**Background**

Vineyard hands, rose growers and fruit farmers prune all winter with one-hand bypass pruning shears. They make up to 5,000 cuts a day in live wood. Tools that bruise the stem, work loose or must be thrown away with a blunt blade cost them time and money. We want a trade model of our own, at 50,000 a year.

**Goals**

- Cut live stems up to 20 mm cleanly.
- Multiply the hand's force at least 2.5 times on the everyday stems up to 15 mm, with the hand 100 mm from the pivot.
- Let the user fit a new blade in the field within five minutes, with ordinary metric hand tools.
- Let the user take up wear between the blades in steps of 0.05 mm or finer. The setting must hold in work.
- Open by itself after each cut, and end each cut without a hard knock to the wrist.
- Lock shut with one hand, with the cutting edge covered.

**Constraints**

- Hand force is 150 to 200 N in work. Nothing may bend for good at 300 N on each handle, 100 mm from the pivot.
- Shut, the tool must fit the usual belt holsters: at most 240 mm long and 30 mm thick.
- Mass at most 300 g.
- Outdoor use from -10 to 40 °C, with rain, soil, sap and wet gloves. Users will oil the tool.
- Factory cost about 12 euros, packing left out.
- We are a hand-tool maker with a press shop, machining, moulding, forging, grinding and heat treatment. Our regular suppliers cover castings, springs, sintered parts, fasteners, wire goods, rubber, wooden handles, plating and welded work.

**Design reasoning**

Positions are in millimetres from the pivot axis, in the plane where the blades rub. x runs toward the handles' tails, y toward the palm and z toward the nut.

**1. What the hand puts in**

The worst squeeze is 300 N at 100 mm, or 30 N m. A stem 25 mm from the pivot then takes 30,000 / 25 = 1,200 N, and the pivot carries about 1,200 + 300 = 1,500 N. These two loads size the jaws and the pivot.

**2. Jaws that keep a thick stem close**

A convex blade edge of 48 mm radius passes a concave hook edge of 40.7 mm radius. The hook cradles the stem against sliding outward. The jaws open 39°, and a 20 mm stem then sits 40 mm from the pivot. With only 30° it would sit 51 mm out, and the hand's force would not even double.

At 39° a 15 mm stem sits 32.5 mm out, so the ratio is 100 / 32.5 = 3.1. At 20 mm it falls to 2.5. Holding 3 there would put the hand at 120 mm. The open grips are already 103 mm apart over their outer sides at 100 mm, and the longer lever would add about 13 mm. I keep the shorter reach.

**3. A blade that lifts off its lever**

A blade forged in one with its handle cannot be renewed cheaply. Mine is a flat 3 mm piece on a carrier, which is part of the finger handle. It sits on the pivot bush and three 3 mm pins. The front pin, 26.2 mm from the pivot, drives it with 30,000 / 26.2 = 1,145 N, or 162 MPa in shear. The other two have looser holes nearer the pivot and stay unloaded.

The carrier is 6 mm thick, while the handle heads are 14 mm. A full-depth head behind the blade would raise the 25.5 mm stack at the pivot to 33.5 mm, too thick for the holster.

Blade and hook are tool steel O1, at 55 to 56 and 54 to 55 HRC. The blade is ground at 22° on the side away from the hook. Its last 0.5 mm is honed at 30° for a stronger edge, at the price of some extra force. The hook's rubbing face leans 0.16° toward the blade from x = -10, which is 0.14 mm at the blade's tip, so the edges press together where they cross.

**4. Levers light enough for the belt**

The tool comes to about 255 g with aluminium 6061-T6 handles. Steel is 2.9 times as dense, so changing only 24 g of that aluminium to steel at the same shape would use up the 45 g in hand. Nylon with 30% glass breaks near 110 MPa when damp. I estimate 174 MPa at the handles' necks, against a yield of 240 for the aluminium.

The cost aim rules out milling 100,000 handles a year from solid. They are drop forged with 3° of draft, and only the seats, stops and holes are cut. The spring pegs lie in the parting plane, so the dies form them.

**5. Two kilonewtons through the hook's tang**

The hook's tang lies in a pocket of the palm handle, on two M5 screws 12.5 mm apart. Their midpoint is 80 mm from the hand's force, so each takes about 300 × 80 / 12.5 = 1.9 kN, or 2 kN with its share of the direct load. An M5 screw clamped to 5 kN holds only about 0.75 kN by friction. So both screws get ground 5.46 mm shanks in 5.5 mm reamed holes. They bear on 2 mm of the handle: 2,000 / (5.46 × 2) = 183 MPa on average, against a bearing yield of about 345. Loaded from one side, the shanks tilt and press harder at the holes' mouths. That peak is still to be worked out.

**6. A pivot set by teeth**

The bolt's square sits in the hook, so bolt, backing plate and nut all move with the palm handle, and cutting cannot unwind the nut. The blade's half turns on an 8 mm hardened bush. Its flange keeps the bolt's head off the aluminium.

A hexagon nut locked on its flats would move the M6 × 1 thread 0.17 mm per step. I use 22 teeth: 1 / 22 = 0.045 mm. A four-toothed segment locks them, and slides back 1.8 mm to free the nut.

The segment's screw is slackened at every blade change. Fresh thread lock would then take hours to cure fully, against the five minutes allowed. So this screw has a nylon patch on its thread, which grips at once. The patch is 4 mm long and starts two turns, or 1.6 mm, behind the tip, so all of it sits in the tapped hole.

**7. Opening, landing and locking**

- **Return:** a double volute spring stands 20.3 mm long when shut and 43 mm when open, from 50 mm free. At 1.2 N/mm it pushes with 36 N shut and 8 N open.
- **Opening stop:** a shoulder on the blade's spine meets a milled face of the palm handle.
- **Landing:** a rubber buffer stands 0.9 mm proud of the finger handle's stop. It gives that 0.9 mm over the last 2.5°, then metal faces meet. At 21 mm from the pivot they take up to 30,000 / 21 = 1,430 N.
- **Lock:** a thumb latch on the finger handle reaches into a notch of the backing plate. The notch is an arc about the latch's own axis, so the spring's push of about 115 N runs through that axis and cannot turn the latch out. A wave washer holds the latch where the thumb leaves it.

**8. Grips formed on the metal**

Soft PVC is moulded over the handles, mostly 1.5 mm thick. Moulding gives a clean end where the tool shuts on the metal. Shoulders at the front keep the hand off the jaws.

**9. Making**

- Handles: forged, solution treated and aged, milled, drilled, reamed, tapped.
- Blade and hook: blanked, reamed, hardened, ground. The hook's edge is milled and its square broached.
- Backing plate, segment, latch: stamped from C45 strip, hardened, blackened. The cost aim favours flat parts here.
- Nut: sintered with its teeth and flats, then tapped, for the same reason.
- Pivot bolt: cold headed in 16MnCr5, thread rolled, case-hardened except on the thread, journal ground.
- Three screws: cold headed in 23MnB4, threads rolled. The two M5 shanks are ground. After blackening, our fastener supplier fuses the nylon patch to the segment screw's thread.
- Bush: turned in 100Cr6, hardened, ground.
- Buffer: moulded in chloroprene rubber.
- Bought: three 3 × 8 dowels, the wave washer, the volute spring.

**10. Assembly**

1. Mould the grips over the finished handles.
2. Press the bush into the carrier from behind and the pins from the front. Push in the buffer.
3. Lay the blade on the bush and pins.
4. Screw the hook to the palm handle with the tang screw, keeping the second hole in line with a pin. This screw and the latch screw get thread lock; the segment screw has its patch.
5. Join the halves, oil them, pass the bolt through from behind and add the backing plate.
6. Fit the wave washer, latch and latch screw.
7. Run the nut down until the blades just rub. Mesh the segment and tighten its screw.
8. Open the jaws, squeeze the spring and let it onto its pegs.

**11. Check against the brief**

- 20 mm stem: met for room, since the open jaws seat it 40 mm out. Clean cutting is to be tested. A hand at 200 N gives 2.5 × 200 = 500 N there; if live wood needs more, the levers must grow.
- Force ratio of 2.5 up to 15 mm: met, 3.1 at 15 mm and more on thinner stems. On the thickest stems it is only 2.5.
- 300 N without lasting bend: to be tested. The main sections are below yield by estimate, but sharp hole edges in the aluminium may bed in.
- Blade change in five minutes: to be tested. It takes a screwdriver and a 12 mm spanner, and the patch on the segment screw adds no curing time. The time for the change, and how many refits a patch stands, are to be tested.
- Wear steps: met, 0.045 mm against 0.05. Holding the setting in work is to be tested.
- Self-opening: to be tested with sap in the joint. The spring still pushes with 8 N at full opening.
- Soft landing: to be tested. A hard squeeze still reaches the metal stop. A 200 N hand puts 20,000 / 21 = 950 N on the buffer. Its force at 0.9 mm must be worked out, and the buffer enlarged if that is too low.
- One-hand lock, edge covered: to be tested. I estimate 1° of latched play, and cover up to 1.3°. If the summed tolerances exceed that, the hook must cover more.
- Length: met, 210 mm of 240. Thickness: met, 25.6 mm of 30, from the grips' backs to the bolt's tip.
- Mass: met, about 255 g of 300.
- Cost: not costed. The forged, stamped and sintered parts serve it, but quotes for 50,000 a year must be added up against the 12 euros.
- 5,000 cuts a day, outdoors: to be tested. The pivot has no seals and the blades are bare steel, so both depend on oil. At 200 N the handles' necks see 174 × 200 / 300 = 116 MPa in every cut, so their fatigue life must be calculated before release. Trials must include -10 and 40 °C, soil and wet gloves.

design.py (build123d, millimetres) builds the pieces and their assembly, and ends with product, the parts list, where each made piece names the folder of its shop programs. Its other words: bodies: what moves as one, the first standing still; joins: how the copies of a body hold; joints: a tree, each at 0 in the pose drawn; after: joints that move first; holds_by: the pair that keeps a setting, or hand, or load; flexible: thin and springy; stops: copies that meet at the end of a range; springs: their two ends; order: each copy with the way it comes from, and how far; show: about six seconds of the product at work; stands: false if it is held, hung or bolted down; bends: pressed aside as the other moves; yearly: how many are made in a year; spec: the ratings, loads, sizes and flows of such a product.

FILE: design.py
"""Bypass pruning shears, shut and latched. The levers' pieces have their origin on the pivot, in the plane where blade and hook rub."""
import math
from functools import cache

from build123d import *


def polar(radius, angle, centre=(0, 0)):
    return centre[0] + radius * math.cos(math.radians(angle)), centre[1] + radius * math.sin(math.radians(angle))


# Blade
blade_t, blade_hole = 3, 11.1
blade_centre, blade_r = (-25.5, 36.5), 48  # the cutting edge's arc
blade_tip, blade_neck = 225, 284  # where the edge begins and ends on that arc
spine_end, spine_r = (-58.5, 4.3), 2  # from here the point drops behind the hook, which covers it from latched to squeezed
blade_bevel, blade_land = 22, 0.1  # as ground
hone_angle, blade_edge = 30, 0.01  # the land is honed away to this edge
heel_centre, heel_r = (0.6, -2.2), 11.5
shoulder_r, shoulder_angle = 13.9, 100  # the spine ends in a flat that points at the pivot
opening, squeeze = 39, 2.5  # the jaws open until the shoulder meets the palm handle, and shut into the buffer until the handles meet
pin_d, pin_length = 3, 8  # ISO 8734, 3 m6 x 8
pin_seat_d = 2.98  # the pins are pressed down flush with the carrier's back
pins = [(-25.7, 5.2), polar(10.2, 150), polar(10.2, -55)]
pin_holes = [3.05, 3.1, 3.1]  # the front pin and the bush drive the blade

# Hook
hook_t = 5
hook_centre, hook_r = (-33, 35), 40.7
hook_tip, hook_throat = 224, 287  # where the edge begins and ends on its arc
throat_r, throat_arc = 14, 45
hook_bevel, hook_land = 60, 2.2
set_from, set_angle = -10, 0.16  # the set: from here the rubbing face leans into the blade and springs it aside where the edges cross
runout_r, runout_arc = 10, 75
taper_from, taper_angle = -46, 9  # the face falls toward the tip
hub_r, hub_ends = 14, (-90, -5)
hook_back = [(-7.4, -14.3), (-18, -16.1), (-28, -17), (-37, -16.1), (-46.5, -12.8), (-53, -8.3), (-58.4, -2)]
hook_brow = [(-8.7, 9.6), (-2.8, 13.9), (4, 16.1)]
tang_angle, tang_r, tang_sides = 41, 5.7, (-44, 120)  # its sides leave the round end at these angles
segment_reach, tang_reach = 20, 32.5
segment_at, tang_at = polar(segment_reach, tang_angle), polar(tang_reach, tang_angle)
screw_d, screw_hole, shank_d = 5, 5.5, 5.46  # M5 fitted screws: plain shanks in reamed holes carry the hand's force
shank_in, shank_bore = 2.2, 3.2  # how far the shanks and their holes reach into the handle

# Handles: outlines as (x, y, corner radius)
parting, head_half, draft_angle, edge_r = -2, 7, 3, 2
head_top, head_bottom = parting + head_half, parting - head_half
palm_stop, finger_stop, stop_stock = 3.9, 1.7, 1  # the faces on either side of the buffer, and what is milled off the closing stop
buffer_x, buffer_d = 21, 8
buffer_length, buffer_hole_d, buffer_hole = 5.5, 9, 4.6  # it stands in a pocket that leaves it room to swell
rib_d, rib_length = 9.6, 1.4  # its foot grips the pocket
land = Rot(0, 0, -squeeze) * Pos(buffer_x, palm_stop, parting) * Rot(-90, 0, 0)  # the finger handle's closing stop, round the buffer's lower half
land_run, land_w = 10, 8
flank_end, flank_angle = (27.6, -23.6), 158.7  # the finger handle's straight outer side
palm_head = [(16.5, palm_stop - stop_stock, 2.5), (26.8, palm_stop - stop_stock, 2.5), (29, 15.8, 4), (38, 15.8, 2.5), (38, 20, 4), (29.8, 30.5, 2.5), (9.7, 19, 2.5), (4.3, 10.2, 2.5)]
finger_rear = [(*flank_end, 2.5), (37.8, -12.2, 4), (37.8, -8.1, 2.5), (28.5, -8.1, 4)]
finger_head = [(*polar(27, flank_angle, flank_end), 2.5), *finger_rear, (26.5, finger_stop, 2.5), (14.6, finger_stop, 2.5), (13, -7.7, 12)]
carrier = [(*polar(37.5, flank_angle, flank_end), 10), *finger_rear, (26.7, 3.3, 2.5), (9.6, 4, 3), (5, 9.9, 8),
           (-29.4, 9.3, 3.5), (-29.4, 2.6, 3.5), (-13, -2.8, 10)]  # its nose keeps to the spine, out of the stem's way
seat_r, pocket_r, pocket_exit = 15.2, 6.2, 75  # room for the blade and the hook's hub, and for the tang
stop_angle, stop_depth = shoulder_angle - opening, blade_t + 0.5  # the milled face that the blade's shoulder lands on
spot_d, spot_depth, lead_in = 16, 1.6, 0.3  # the seat of the bush's flange

# Grips: rows of (outer edge x, y, inner edge x, y, half height, fullness, scoop of the inner flank)
skin = 1.5
core_start = head_half - 0.35  # the half height at which a grip's core begins, inside the head
palm_rows = [(27.6, 30.9, 36.1, 14.3, 8.9, 1, 0), (30.7, 32.2, 38.5, 14.3, 9, 1, 0), (34.3, 30.2, 41.3, 13.6, 9, 0.9, 0), (40, 26.3, 45.5, 12.7, 9, 0.8, 0),
             (48, 24.3, 52.5, 12.1, 9, 0.75, 0), (59, 24.7, 62, 12.8, 9.1, 0.72, 0), (71, 25.7, 73, 14.7, 9.3, 0.7, 0), (84, 26.5, 85, 16.3, 9.5, 0.7, 0.1),
             (98, 27.2, 98, 17.1, 9.5, 0.7, 0.4), (111, 27.1, 111, 16.5, 9.5, 0.7, 0.8), (123, 26.6, 123, 15.3, 9.5, 0.7, 1), (134, 26.1, 134, 13.7, 9.2, 0.7, 1),
             (143, 25.3, 143, 14.1, 8, 0.65, 0.9)]
finger_rows = [(24.5, -24.3, 36, -6.6, 9.5, 1, 0), (28.7, -25.4, 38.8, -6.5, 9.5, 1, 0), (32.7, -24.2, 41.5, -5.6, 9.5, 0.9, 0), (37.3, -20.3, 45, -4.4, 9.5, 0.8, 0),
               (44, -16.4, 49.5, -3.2, 9.5, 0.75, 0), (51.5, -14.7, 55, -2.1, 9.5, 0.7, 0), (59, -14.8, 61.5, -1.4, 9.5, 0.7, 0), (66, -15.1, 67, -1, 9.5, 0.7, 0),
               (72, -13.6, 72.5, -0.8, 9.5, 0.7, 0), (78, -12.4, 78, -0.8, 9.4, 0.7, 0), (84, -12.9, 84, -0.9, 9.2, 0.7, 0), (90, -12.7, 90, -1.2, 9, 0.7, 0),
               (96, -11.4, 96, -1.6, 8.8, 0.7, 0), (102, -11.6, 102, -2.1, 8.5, 0.7, 0), (108, -13.3, 108.5, -2.9, 8.2, 0.7, 0), (114, -14.5, 115, -3.8, 8, 0.7, 0),
               (120, -14.5, 121, -4.9, 7.7, 0.7, 0), (126, -14, 127.5, -6.2, 7.4, 0.7, 0), (132, -15.1, 134, -8.2, 7, 0.7, 0), (138, -17.8, 140.5, -11, 6.5, 0.65, 0),
               (143, -19.9, 145.7, -14.5, 5.4, 0.6, 0)]

# Spring: it stands between two seats, each with a peg
spring_x, spring_from, spring_to = 35.5, -6.3, 14
spring_turns, spring_strip, spring_pitch, spring_step, spring_seam = 5, 0.45, 0.53, 0.95, 0.4
spring_bore, peg_d, peg_length, boss_d = 4.8, 4, 4, 6.6

# Pivot
bush_d, bush_press, bush_bore, bush_length = 11, 0.04, 8, 7
flange_d, flange_t = 15, 1  # the bush is pressed home on its flange, and the bolt's head turns on it
bush_mouth = 0.8  # this chamfer clears the bolt's round neck, which is left unground
journal_d, bolt_head_d, bolt_head_h, bolt_neck_r = 7.96, 15, 3, 0.5
square, square_r, square_play = 6.2, 1.2, 0.1
thread_d, cup_r, cup_depth = 6, 3, 0.4  # M6 x 1
end_play, take_up = 0.02, 0.7  # as the nut is set, and how much further it can draw the bolt as the faces wear
plate_t, plate_r, plate_lobe_r, plate_holes = 2, 11.5, 5.2, (6.1, 5.6)
plate_sides, plate_swell = (-34, 112), 187  # where its straight sides leave the lobe, and where the rim swells toward the notch
plate_top = hook_t + plate_t
nut_teeth, nut_tip_r, nut_root_r, nut_rim, nut_h, nut_hub_r, nut_flats = 22, 10.8, 9, 2, 6.5, 7.8, 12
nut_dome, nut_sink_d, tooth_pitch = 1.2, 6.8, 360 / nut_teeth
segment_t, segment_r, segment_fan, segment_gap = 1.5, 4.8, 14.4, 0.25
segment_slot_w, segment_travel = 5.7, (-1.8, 0.2)  # its slot lets it slide clear of the nut
flange_seat = head_bottom + spot_depth
bolt_seat = flange_seat - flange_t - end_play
bolt_steps = (-take_up - bolt_seat, hook_t - take_up - bolt_seat, plate_top + nut_h + 0.6 - bolt_seat)  # ends of journal, square and thread

# Latch
latch_at, latch_t, latch_off = (18, -6.7), 1.5, 17  # the beak is free after 13 degrees
latch_lobe_r, beak_r, beak_angles, notch_angles = 4.6, 11.1, (189, 199.5), (190.5, 202)
tail_at, tail_r, tail_angle = 11.2, 4, -69
lobe_sides, tail_sides, latch_throat = (19, 159), (-127, 19), polar(5.3, 186)
pad_at, pad_length, pad_width, pad_h = 9.1, 6.2, 2.2, 1.8
tail_off = polar(tail_at, tail_angle + latch_off, latch_at)
lug_at, lug_r, lug_top = polar(6.3, 0, tail_off), 2.7, 6.6  # the tail stops on a lug of the forging in the grip's mouth
lug_floor = head_top + 0.1  # its face is milled down to here
washer_ds, washer_t, washer_gap = (5.7, 8.7), 0.2, 0.6
washer_seat_d, washer_seat = 9, head_top - 0.1
latch_z = washer_seat + washer_gap
latch_shoulder_d, latch_hole, latch_thread_d = 5.5, 5.6, 4  # M4
relief_d, relief_depth = 4.1, 1.2  # room for the thread's run-out, so that the shoulder seats

# Screws: head across, head height, length under the head
slot_w, slot_depth = 1, 1.3
tang_screw, segment_screw, latch_screw = (9.6, 3, 14), (9, 2.6, 17.5), (7.5, 2.4, 10)
tang_shank, segment_shank = hook_t + shank_in, plate_top + segment_t + shank_in
tang_screw_flats = 8  # trimmed from the round head, for an 8 mm spanner

lift = max(row[4] for row in palm_rows + finger_rows) - parting


def rounded(corners):
    """A face through corners (x, y, radius)."""
    with BuildSketch() as face:
        with BuildLine():
            FilletPolyline(*[corner[:2] for corner in corners], radius=[corner[2] for corner in corners], close=True)
        make_face()
    return face.sketch


def arc(centre, radius, start, end):
    return CenterArc(centre, radius, start, end - start)


def radial(centre, angle):
    """The upright plane through centre, with x toward angle."""
    return Plane(centre, x_dir=polar(1, angle), z_dir=polar(1, angle - 90))


def half_head(corners, side):
    """What one forging die forms of a handle's head: above (1) or below (-1) the parting."""
    with BuildPart() as half:
        extrude(rounded(corners), head_half)
        draft(half.faces().filter_by(Axis.Z, reverse=True), Plane.XY, draft_angle)
        fillet(half.edges().group_by(Axis.Z)[-1], edge_r)
        if side < 0:
            mirror(about=Plane.XY, mode=Mode.REPLACE)
    return half.part.moved(Pos(0, 0, parting))


def section(middle, across, half, high, full, scoop, crown):
    """A handle's cross-section: four curves from the parting, where they lean for draft, to the crown."""
    with BuildSketch(Plane(middle, x_dir=across, z_dir=across.cross(Vector(0, 0, 1)))) as face:
        with BuildLine():
            for up, peak, inner in ((high, crown, full * (1 - 0.75 * scoop)), (-high, 0, full)):
                for edge, k in ((half, full), (-half, inner)):
                    lean = math.copysign(0.09 * k * high, edge)
                    Bezier((edge, 0), (edge - lean, k * up), (peak + k * (edge - lean - peak), up), (peak, up))
        make_face()
    return face.sketch


def lever(rows, inset=0):
    """A smooth body through the rows, with a round tail; with an inset, the core under a skin that thick."""
    sections = []
    outers, inners = ([Vector(*row[k:k + 2], parting) for row in rows] for k in (0, 2))
    for k, (high, full, scoop) in enumerate(row[4:] for row in rows):
        across = (outers[k] - inners[k]).normalized()
        slant = [(edge[min(k + 1, len(rows) - 1)] - edge[max(k - 1, 0)]).normalized().cross(across).length for edge in (outers, inners)]
        gap = high - core_start if inset and not k else inset
        outer, inner = outers[k] - across * gap / slant[0], inners[k] + across * gap / slant[1]
        middle, half = (outer + inner) / 2, (outer - inner).length / 2
        crown = scoop * (half + 3 * inset) / 4
        sections.append(section(middle, across, half, high - gap, full, scoop, crown))
    along = across.cross(Vector(0, 0, across.Y)).normalized()
    for size in (0.8, 0.5, 0.2):
        sections.append(section(middle + along * half * math.sqrt(1 - size**2), across, half * size, (high - inset) * size, full, scoop, crown * size))
    return loft(sections, mode=Mode.PRIVATE)


def peg(y, way):
    """The spring's seat at y, with the peg that points into the spring."""
    with BuildPart() as part:
        with BuildSketch():
            add(rounded([(0, -4, 0), (boss_d / 2, -4, 0), (boss_d / 2, -0.15, 0.5), (peg_d / 2, 0.05, 0), (peg_d / 2 - 0.5, peg_length, 1.2), (0, peg_length, 0)]))
        revolve(axis=Axis.Y)
    return part.part.moved(Pos(spring_x, y, parting) * Rot(0, 0, 90 - 90 * way) * Rot(0, 90, 0))


def latch_lug():
    with BuildPart() as lug:
        with BuildSketch(Plane.XY.offset(head_top - 1)):
            with Locations(lug_at):
                Circle(lug_r)
        extrude(amount=lug_top - head_top + 1, taper=5)
        fillet(lug.edges().sort_by(Axis.Z)[-1], 0.6)
    return lug.part


@cache
def palm_forging():
    with BuildPart() as forging:
        add([half_head(palm_head, 1), half_head(palm_head, -1)])
        add(lever(palm_rows, skin))
        add(peg(spring_to, -1))
    return forging.part


@cache
def finger_forging():
    with BuildPart() as forging:
        add([half_head(finger_head, 1), half_head(carrier, -1)])
        add(lever(finger_rows, skin))
        add(peg(spring_from, 1))
        add(latch_lug())
    return forging.part


def step_drilling(d, depth):
    """The wider mouth of a tapped hole, from z = 0 down, with the drill's point."""
    with BuildPart() as hole:
        with BuildSketch(Plane.XZ):
            Polygon((0, 0), (0, -depth - d / 2 * math.tan(math.radians(20))), (d / 2, -depth), (d / 2, 0), align=None)
        revolve(axis=Axis.Z)
    return hole.part


def make_palm_handle():
    with BuildPart() as handle:
        add(palm_forging())
        with BuildSketch():  # the tang's pocket
            with BuildLine():
                end = arc(tang_at, pocket_r, tang_sides[0], pocket_exit)
                Polyline(end @ 1, end @ 1 + (end % 1) * 30, end @ 0 - (end % 0) * 35, end @ 0)
            make_face()
        extrude(amount=head_half, mode=Mode.SUBTRACT)
        with BuildSketch():  # the opening stop
            Polygon((0, 0), polar(25, stop_angle), polar(25, 90), align=None)
        extrude(amount=-stop_depth, mode=Mode.SUBTRACT)
        split(bisect_by=Plane.ZX.offset(palm_stop))  # the closing stop
        mouth = step_drilling(screw_hole, shank_bore)
        with Locations(segment_at, tang_at):
            Hole(screw_d / 2)
            add(mouth, mode=Mode.SUBTRACT)
    return handle.part


def make_finger_handle():
    with BuildPart() as handle:
        add(finger_forging())
        with BuildSketch(Plane.XY.offset(-blade_t)):  # the blade's seat
            Circle(seat_r)
            Rectangle(35, 25, align=(Align.MAX, Align.CENTER))
        extrude(amount=2 * head_half, mode=Mode.SUBTRACT)
        with Locations((0, 0, head_bottom)):
            Cylinder(spot_d / 2, 2 * spot_depth, mode=Mode.SUBTRACT)
        Hole(bush_d / 2)
        chamfer(handle.edges().filter_by(GeomType.CIRCLE).sort_by_distance((0, 0, flange_seat - 1))[0], lead_in)
        with Locations(*pins):
            Hole(pin_seat_d / 2)
        with Locations((*latch_at, head_top)):
            CounterBoreHole(latch_thread_d / 2, washer_seat_d / 2, head_top - washer_seat)
        add(Pos(*latch_at, washer_seat) * step_drilling(relief_d, relief_depth), mode=Mode.SUBTRACT)
        with BuildSketch(Plane.XY.offset(lug_floor)):  # the latch's stop
            with Locations(tail_off):
                Circle(tail_r)
        extrude(amount=head_half, mode=Mode.SUBTRACT)
        with BuildSketch(land):  # the closing stop
            with Locations((0, head_half / 2)):
                SlotCenterToCenter(land_run, land_w)
        extrude(amount=stop_stock, mode=Mode.SUBTRACT)
        with Locations(land):
            Hole(buffer_hole_d / 2, buffer_hole)
    return handle.part


def make_palm_grip():
    with BuildPart() as grip:
        add(lever(palm_rows))
        add(palm_forging(), mode=Mode.SUBTRACT)
    return grip.part


def make_finger_grip():
    with BuildPart() as grip:
        add(lever(finger_rows))
        add(finger_forging(), mode=Mode.SUBTRACT)
    return grip.part


def blade_outline():
    shoulder = polar(shoulder_r, shoulder_angle)
    with BuildSketch() as outline:
        with BuildLine():
            edge = arc(blade_centre, blade_r, blade_tip, blade_neck + 8)
            Polyline(edge @ 1, (0, 0), shoulder, spine_end, edge @ 0)
        make_face()
        with Locations(heel_centre):
            Circle(heel_r)
        fillet(outline.vertices().sort_by(Axis.X)[0], 0.3)
        for near, radius in ((spine_end, spine_r), (shoulder, 1), (polar(9, shoulder_angle), 1), ((-9, -8), 3)):
            fillet(outline.vertices().sort_by_distance((*near, 0))[0], radius)
    return outline.sketch


def make_blade():
    with BuildPart() as blade:
        extrude(blade_outline(), -blade_t)
        with BuildSketch(radial(blade_centre, blade_tip - 10)):  # the bevel and the honed facet, on the side away from the hook
            for angle, left in ((blade_bevel, blade_land), (hone_angle, blade_edge)):
                run = blade_t / math.tan(math.radians(angle))
                Polygon((blade_r - run, -left - blade_t), (blade_r + run, -left - blade_t), (blade_r + run, blade_t - left), align=None)
        revolve(axis=Axis((*blade_centre, 0), (0, 0, 1)), revolution_arc=blade_neck - blade_tip + 10, mode=Mode.SUBTRACT)
        Hole(blade_hole / 2)
        for at, d in zip(pins, pin_holes):
            with Locations(at):
                Hole(d / 2)
    return blade.part


def hook_outline():
    with BuildSketch() as outline:
        with BuildLine():
            edge = arc(hook_centre, hook_r, hook_tip, hook_throat)
            throat = JernArc(edge @ 1, edge % 1, throat_r, throat_arc)
            end = arc(tang_at, tang_r, *tang_sides)
            flank = Line(end @ 1, end @ 1 + (end % 1) * 13)
            Spline(throat @ 1, *hook_brow, flank @ 1, tangents=(throat % 1, -(flank % 1)))
            hub = arc((0, 0), hub_r, *hub_ends)
            side = Line(end @ 0, end @ 0 - (end % 0) * 16)
            Spline(hub @ 1, side @ 1, tangents=(hub % 1, end % 0))
            Spline(hub @ 0, *hook_back, edge @ 0, tangents=((-1, 0), polar(1, 105)))
        make_face()
        fillet(outline.vertices().sort_by(Axis.X)[0], 0.6)
    return outline.sketch


def square_hole():
    with BuildSketch() as hole:
        RectangleRounded(square + square_play, square + square_play, square_r)
    return hole.sketch


def hook_edge():
    """The line of the hook's bevel: from beyond the tip to its run-out in the throat."""
    with BuildLine() as line:
        edge = arc(hook_centre, hook_r, hook_tip - 5, hook_throat)
        JernArc(edge @ 1, edge % 1, runout_r, runout_arc)
    return line.wire()


def make_hook():
    with BuildPart() as hook:
        extrude(Pos(0, 0, -1) * (hook_outline() - square_hole()), hook_t + 1)
        with BuildSketch(Plane.XZ):  # the rubbing face, with its set
            Polygon((40, 0), (set_from, 0), polar(60, 180 + set_angle, (set_from, 0)), (-70, -2), (40, -2), align=None)
        extrude(amount=40, both=True, mode=Mode.SUBTRACT)
        with BuildSketch(radial(hook_centre, hook_tip - 5)):  # the bevel
            run = 1 / math.tan(math.radians(hook_bevel))
            Polygon((hook_r - run, hook_land - 1), (hook_r + run * hook_t, hook_land + hook_t), (hook_r - run, hook_land + hook_t), align=None)
        sweep(path=hook_edge(), mode=Mode.SUBTRACT)
        split(bisect_by=Plane((taper_from, 0, hook_t), z_dir=Vector(0, 0, 1).rotate(Axis.Y, -taper_angle)), keep=Keep.BOTTOM)
        with Locations(segment_at, tang_at):
            Hole(screw_hole / 2)
    return hook.part


def make_bush():
    with BuildPart() as bush:
        Cylinder((bush_d + bush_press) / 2, bush_length, align=(Align.CENTER, Align.CENTER, Align.MIN))
        Cylinder(flange_d / 2, flange_t, align=(Align.CENTER, Align.CENTER, Align.MAX))
        Hole(bush_bore / 2)
        chamfer(bush.edges().group_by(Axis.Z)[-1], lead_in)
        chamfer(bush.edges().group_by(Axis.Z)[0].sort_by(SortBy.RADIUS)[0], bush_mouth)
    return bush.part


def screw_profile(d, h, steps):
    """Half the section of a domed head on a shank of steps (diameter, length to its end), as x = radius, y = height."""
    with BuildSketch() as profile:
        with BuildLine():
            dome = TangentArc((0, h), (d / 2, h / 2), tangent=(1, 0))
            Polyline(dome @ 1, (d / 2, 0), (0, 0), dome @ 0)
        make_face()
        fillet(profile.vertices().sort_by_distance(dome @ 1)[0], 0.6)
        for across, length in steps:
            Rectangle(across / 2, length, align=(Align.MIN, Align.MAX))
        chamfer(profile.vertices().group_by(Axis.Y)[0].sort_by(Axis.X)[-1], 0.5)
    return profile.sketch


def bolt_profile(diameters):
    """The same for the pivot bolt, with a round neck and a cupped tip."""
    with BuildSketch() as profile:
        add(screw_profile(bolt_head_d, bolt_head_h, zip(diameters, bolt_steps)))
        fillet(profile.vertices().sort_by_distance((diameters[0] / 2, 0, 0))[0], bolt_neck_r)
        with Locations((0, cup_depth - cup_r - bolt_steps[-1])):
            Circle(cup_r, mode=Mode.SUBTRACT)
    return profile.sketch


def fitted_profile(screw, shank, across=shank_d, core=screw_d):
    """The same for a fitted screw, whose plain shank ends in a lead-in."""
    d, h, length = screw
    with BuildSketch() as profile:
        add(screw_profile(d, h, [(across, shank), (core, length)]))
        chamfer(profile.vertices().sort_by_distance((across / 2, -shank, 0))[0], 0.2)
    return profile.sketch


def headed(profile):
    """A screw's blank: the head stands on z = 0, the shank points to -z."""
    with BuildPart() as part:
        with BuildSketch(Plane.XZ):
            add(profile)
        revolve(axis=Axis.Z)
    return part.part


def make_pivot_bolt():
    with BuildPart() as bolt:
        add(headed(bolt_profile((journal_d, thread_d, thread_d))))
        with BuildSketch():
            RectangleRounded(square, square, square_r)
        extrude(amount=-bolt_steps[1])
    return bolt.part


def slotted(blank, h):
    with BuildPart() as screw:
        add(blank)
        with Locations((0, 0, h)):
            Box(20, slot_w, 2 * slot_depth, mode=Mode.SUBTRACT)
    return screw.part


def make_tang_screw():
    d, h, length = tang_screw
    with BuildPart() as screw:
        add(headed(fitted_profile(tang_screw, tang_shank)))
        with BuildSketch():
            RegularPolygon(tang_screw_flats / 2, 6, major_radius=False)
        extrude(amount=length, both=True, mode=Mode.INTERSECT)
    return slotted(screw.part, h)


def make_segment_screw():
    return slotted(headed(fitted_profile(segment_screw, segment_shank)), segment_screw[1])


def make_latch_screw():
    d, h, length = latch_screw
    return slotted(headed(screw_profile(d, h, [(latch_shoulder_d, washer_gap + latch_t), (latch_thread_d, length)])), h)

def plate_outline():
    with BuildSketch() as outline:
        with BuildLine():
            lobe = arc(segment_at, plate_lobe_r, *plate_sides)
            rim = arc((0, 0), plate_r, plate_sides[1], plate_swell)
            root, tooth = (polar(beak_r, angle, latch_at) for angle in notch_angles)
            Line(lobe @ 1, rim @ 0)
            TangentArc(rim @ 1, tooth, tangent=rim % 1)
            RadiusArc(tooth, root, beak_r)
            Line(root, lobe @ 0)
        make_face()
        for near in (root, tooth):
            fillet(outline.vertices().sort_by_distance((*near, 0))[0], 0.5)
    return outline.sketch


def make_backing_plate():
    with BuildPart() as plate:
        extrude(plate_outline(), plate_t)
        Hole(plate_holes[0] / 2)
        with Locations(segment_at):
            Hole(plate_holes[1] / 2)
    return plate.part

def nut_outline():
    corners = []
    for k in range(nut_teeth):
        corners += [(*polar(r, (k + part) * tooth_pitch), 0.3) for r, part in ((nut_root_r, -0.36), (nut_tip_r, -0.14), (nut_tip_r, 0.14), (nut_root_r, 0.36))]
    return rounded(corners)


def hub_outline():
    with BuildSketch() as outline:
        Circle(nut_hub_r)
        Rectangle(nut_flats, 2 * nut_tip_r, mode=Mode.INTERSECT)
        fillet(outline.vertices(), 1)
    return outline.sketch


def nut_blank():
    with BuildPart() as nut:
        extrude(hub_outline(), nut_h)
        with BuildSketch(Plane.XZ):  # the hub's dome
            with BuildLine():
                dome = TangentArc((4, nut_h), (nut_hub_r - 0.3, nut_h - nut_dome), tangent=(1, 0))
                Polyline(dome @ 1, (nut_tip_r, nut_h - nut_dome), (nut_tip_r, nut_h), dome @ 0)
            make_face()
        revolve(axis=Axis.Z, mode=Mode.SUBTRACT)
        extrude(nut_outline(), nut_rim)
    return nut.part


def make_toothed_nut():
    with BuildPart() as nut:
        add(nut_blank())
        with Locations((0, 0, nut_h)):
            CounterSinkHole(thread_d / 2, nut_sink_d / 2, counter_sink_angle=90)
    return nut.part


def segment_outline():
    """Along x from the pivot: a fan whose four teeth stand in the nut's gaps."""
    tip, root = nut_root_r + segment_gap, nut_tip_r + segment_gap
    teeth = [polar(r, (k + part) * tooth_pitch) for k in (1.5, 0.5, -0.5, -1.5) for r, part in ((root, 0.34), (tip, 0.13), (tip, -0.13), (root, -0.34))]
    corners = [polar(segment_fan, 1.75 * tooth_pitch), *teeth, polar(segment_fan, -1.75 * tooth_pitch)]
    with BuildSketch() as outline:
        with BuildLine():
            lobe = arc((segment_reach, 0), segment_r, -75, 75)
            FilletPolyline(lobe @ 1, *corners, lobe @ 0, radius=[1.5, *[0.3] * len(teeth), 1.5])
        make_face()
    return outline.sketch


def segment_slot():
    with BuildSketch() as slot:
        with Locations((segment_reach + sum(segment_travel) / 2, 0)):
            SlotCenterToCenter(segment_travel[1] - segment_travel[0], segment_slot_w)
    return slot.sketch


def make_locking_segment():
    with BuildPart() as segment:
        extrude(segment_outline() - segment_slot(), segment_t)
    return segment.part


def latch_outline():
    with BuildSketch() as outline:
        with BuildLine():
            beak = arc((0, 0), beak_r, *beak_angles)
            tail = arc(polar(tail_at, tail_angle), tail_r, *tail_sides)
            lobe = arc((0, 0), latch_lobe_r, *lobe_sides)
            Line(beak @ 1, tail @ 0)
            Line(tail @ 1, lobe @ 0)
            Polyline(lobe @ 1, latch_throat, beak @ 0)
        make_face()
        for near, radius in ((beak @ 0, 0.5), (beak @ 1, 0.5), ((*latch_throat, 0), 1.5)):
            fillet(outline.vertices().sort_by_distance(near)[0], radius)
    return outline.sketch


def make_latch():
    with BuildPart() as latch:
        extrude(latch_outline(), latch_t)
        for z, mode in ((latch_t, Mode.ADD), (0, Mode.SUBTRACT)):  # the embossed thumb pad
            with BuildSketch(Plane.XY.offset(z)):
                with Locations(polar(pad_at, tail_angle)):
                    SlotOverall(pad_length + 2 * pad_h, pad_width + 2 * pad_h, rotation=tail_angle)
            extrude(amount=pad_h, taper=45, mode=mode)
        fillet(latch.edges().group_by(Axis.Z)[-1], 0.7)
        Hole(latch_hole / 2)
    return latch.part


def make_buffer():
    with BuildPart() as buffer:
        Cylinder(buffer_d / 2, buffer_length, align=(Align.CENTER, Align.CENTER, Align.MIN))
        fillet(buffer.edges().group_by(Axis.Z)[-1], 0.5)
        Cone((buffer_hole_d - 0.5) / 2, rib_d / 2, rib_length, align=(Align.CENTER, Align.CENTER, Align.MIN))
    return buffer.part


def make_spring():
    length, sections = spring_to - spring_from, []
    for angle in range(0, 360 * spring_turns + 1, 45):
        turn = angle / 360
        with BuildSketch(radial((0, 0), angle + 270)) as strip:
            with Locations((spring_bore / 2 + spring_pitch * turn, length / 2)):  # the first turn is the flat end
                Rectangle(spring_strip, length - 2 * spring_step * max(turn - 1, 0) ** 1.3, align=(Align.MIN, Align.CENTER))
        sections.append(strip.sketch)
    with BuildPart() as spring:
        loft(sections)
        with Locations((0, spring_bore / 3, length / 2)):  # the seam where the two cones meet
            Box(20, 20, spring_seam, align=(Align.CENTER, Align.MAX, Align.CENTER), mode=Mode.SUBTRACT)
    return spring.part


def make_pin():
    with BuildPart() as pin:
        Cylinder(pin_d / 2, pin_length, align=(Align.CENTER, Align.CENTER, Align.MIN))
        fillet(pin.edges().sort_by(Axis.Z)[-1], 0.24)
        chamfer(pin.edges().sort_by(Axis.Z)[0], 0.13, 0.5, reference=pin.faces().sort_by(Axis.Z)[0])
    return pin.part


def make_wave_washer():
    """Three waves, at their working height."""
    wave = (washer_gap - washer_t) / 2
    rims = [Edge.make_spline([(*polar(d / 2, a), wave + wave * math.cos(math.radians(3 * a))) for a in range(0, 360, 10)], periodic=True) for d in washer_ds]
    with BuildPart() as washer:
        extrude(Face.make_surface_from_curves(*rims), washer_t, dir=(0, 0, 1))
    return washer.part


if __name__ == "__main__":
    pivot = Pos(0, 0, lift)
    pin = make_pin()
    assembly = Compound(children=[
        pivot * make_palm_handle(),  # Palm handle-1
        pivot * make_palm_grip(),  # Palm grip-1
        pivot * make_finger_handle(),  # Finger handle-1
        pivot * make_finger_grip(),  # Finger grip-1
        pivot * make_blade(),  # Blade-1
        pivot * make_hook(),  # Hook-1
        pivot * Pos(0, 0, flange_seat) * make_bush(),  # Bush-1
        *[pivot * Pos(*at, head_bottom) * pin for at in pins],  # Blade pin
        pivot * Pos(0, 0, bolt_seat) * Rot(180, 0, 0) * make_pivot_bolt(),  # Pivot bolt-1
        pivot * Pos(0, 0, hook_t) * make_backing_plate(),  # Backing plate-1
        pivot * Pos(0, 0, plate_top) * Rot(0, 0, tang_angle + 7 * tooth_pitch) * make_toothed_nut(),  # Toothed nut-1
        pivot * Pos(0, 0, plate_top) * Rot(0, 0, tang_angle) * make_locking_segment(),  # Locking segment-1
        pivot * Pos(*segment_at, plate_top + segment_t) * Rot(0, 0, 50) * make_segment_screw(),  # Segment screw, thread lock-1
        pivot * Pos(*tang_at, hook_t) * Rot(0, 0, 85) * make_tang_screw(),  # Tang screw, thread lock-1
        pivot * Pos(*latch_at, washer_seat) * make_wave_washer(),  # Wave washer-1
        pivot * Pos(*latch_at, latch_z) * make_latch(),  # Latch-1
        pivot * Pos(*latch_at, latch_z + latch_t) * Rot(0, 0, 97) * make_latch_screw(),  # Latch screw, thread lock-1
        pivot * land * Pos(0, 0, -buffer_hole) * make_buffer(),  # Buffer-1
        pivot * Pos(spring_x, spring_from, parting) * Rot(-90, 0, 0) * make_spring(),  # Volute spring-1
    ])

up, down = [0, 0, 1], [0, 0, -1]
black, red = "blackened steel", "#b4162f plastic"
product = {
    "name": "Bypass pruning shears",
    "yearly": 50000,
    "pieces": {
        "Palm handle": {"folder": "palm_handle", "material": "aluminium 6061-T6", "finish": "aluminium"},
        "Finger handle": {"folder": "finger_handle", "material": "aluminium 6061-T6", "finish": "aluminium"},
        "Palm grip": {"folder": "palm_grip", "material": "PVC", "finish": red},  # both grips are of soft PVC, 85 Shore A
        "Finger grip": {"folder": "finger_grip", "material": "PVC", "finish": red},
        "Blade": {"folder": "blade", "material": "tool steel O1", "finish": "bright steel"},
        "Hook": {"folder": "hook", "material": "tool steel O1", "finish": "bright steel"},
        "Bush": {"folder": "bush", "material": "bearing steel 100Cr6", "finish": "bright steel"},
        "Pivot bolt": {"folder": "pivot_bolt", "material": "case-hardening steel 16MnCr5", "finish": black},
        "Backing plate": {"folder": "backing_plate", "material": "steel C45", "finish": black},
        "Toothed nut": {"folder": "toothed_nut", "material": "sintered steel", "finish": black},
        "Locking segment": {"folder": "locking_segment", "material": "steel C45", "finish": black},
        "Latch": {"folder": "latch", "material": "steel C45", "finish": black},
        "Segment screw, thread lock": {"folder": "segment_screw", "material": "bolt steel 23MnB4", "finish": black},  # its thread lock is a nylon patch on 4 mm of thread, from 1.6 mm behind the tip
        "Tang screw, thread lock": {"folder": "tang_screw", "material": "bolt steel 23MnB4", "finish": black},
        "Latch screw, thread lock": {"folder": "latch_screw", "material": "bolt steel 23MnB4", "finish": black},
        "Buffer": {"folder": "buffer", "material": "rubber CR", "finish": "black rubber"},  # 90 Shore A
        "Blade pin": {"bought": "hardened dowel pin 3 m6 x 8, steel, ISO 8734", "material": "hardened steel, 60 HRC", "finish": black, "grams": 0.44},
        "Wave washer": {"bought": "wave spring washer 5.7 x 8.7 x 0.2, for 5.5 mm shaft, 50 N", "material": "spring steel", "finish": black, "grams": 0.05, "flexible": True},
        "Volute spring": {"bought": "double volute spring 11 x 50, free length 50 mm, solid 16 mm, 1.2 N/mm, 36 N, brass plated", "material": "spring steel", "finish": "brass", "grams": 7},
    },
    "bodies": {
        "palm lever": ["Palm handle-1"],
        "finger lever": ["Finger handle-1", "Finger grip-1", "Blade-1", "Bush-1", "Blade pin-1", "Blade pin-2", "Blade pin-3", "Buffer-1", "Wave washer-1", "Latch screw, thread lock-1"],
        "latch": ["Latch-1"],
    },
    "joins": [["Palm grip-1", "Palm handle-1", "overmould"], ["Finger grip-1", "Finger handle-1", "overmould"],
              ["Buffer-1", "Finger handle-1", "press"], ["Bush-1", "Finger handle-1", "press"],
              *[[f"Blade pin-{k}", "Finger handle-1", "press"] for k in (1, 2, 3)]],
    "joints": [  # the nut is a third, set in steps of 0.045 mm with the segment slid back; here it stays as set
        {"name": "jaws", "type": "hinge", "on": "palm lever", "moves": "finger lever", "at": [0, 0, lift], "axis": down, "range": [-squeeze, opening], "after": {"latch": latch_off}},  # the latch bars only the opening, not the squeeze
        {"name": "latch", "type": "hinge", "on": "finger lever", "moves": "latch", "at": [*latch_at, lift + latch_z], "axis": up, "range": [0, latch_off], "holds_by": ["Wave washer-1", "Latch-1"]},
    ],
    "stops": [{"joint": "jaws", "at": -squeeze, "between": ["Finger handle-1", "Palm handle-1"]}, {"joint": "jaws", "at": opening, "between": ["Blade-1", "Palm handle-1"]},
              {"joint": "latch", "at": 0, "between": ["Latch-1", "Backing plate-1"]}, {"joint": "latch", "at": latch_off, "between": ["Latch-1", "Finger handle-1"]}],
    "bends": [["Buffer-1", "Palm handle-1"]],  # it touches at 0, and gives a sixth of its length before the handles meet
    "springs": [{"copy": "Volute spring-1", "from": ["finger lever", [spring_x, spring_from, lift + parting]], "to": ["palm lever", [spring_x, spring_to, lift + parting]]}],
    "order": [  # the grips do not slide on: they are formed round the handles
        {"put": ["Finger handle-1"]}, {"put": ["Finger grip-1"], "from": [1, 0, 0], "travel": 130},
        {"put": ["Bush-1"], "from": down, "travel": 20},
        {"put": ["Blade pin-1", "Blade pin-2", "Blade pin-3"], "from": up, "travel": 20},
        {"put": ["Buffer-1"], "from": [*polar(1, 90 - squeeze), 0], "travel": 20},
        {"put": ["Blade-1"], "from": up, "travel": 20},
        {"group": "palm half", "steps": [{"put": ["Palm handle-1"]}, {"put": ["Palm grip-1"], "from": [1, 0, 0], "travel": 130},
                                         {"put": ["Hook-1"], "from": up, "travel": 20}, {"put": ["Tang screw, thread lock-1"], "from": up, "travel": 20}]},
        {"put": ["@palm half"], "from": up, "travel": 30},
        {"put": ["Pivot bolt-1"], "from": down, "travel": 30},
        *[{"put": [f"{name}-1"], "from": up, "travel": 25}
          for name in ("Backing plate", "Wave washer", "Latch", "Latch screw, thread lock", "Toothed nut", "Locking segment", "Segment screw, thread lock")],
        {"put": ["Volute spring-1"], "from": up, "travel": 25},  # it is squeezed and let onto its pegs with the jaws open
    ],
    "show": [{"move": {"latch": latch_off}, "seconds": 0.7}, {"move": {"jaws": opening}, "seconds": 1}, {"move": {"jaws": 0}, "seconds": 1.2},
             {"move": {"jaws": opening}, "seconds": 1}, {"move": {"jaws": 0}, "seconds": 1.2}, {"move": {"latch": 0}, "seconds": 0.7}],
    "stands": False,
    "spec": {"size": [210, None, None], "grams": 255, "use": "held, outdoor",
             "loads": [{"on": "Finger grip-1", "newtons": 300, "way": [0, 1, 0], "at": [100, -11.5, lift + parting]},
                       {"on": "Palm grip-1", "newtons": 300, "way": [0, -1, 0], "at": [100, 27.2, lift + parting]}]},
}
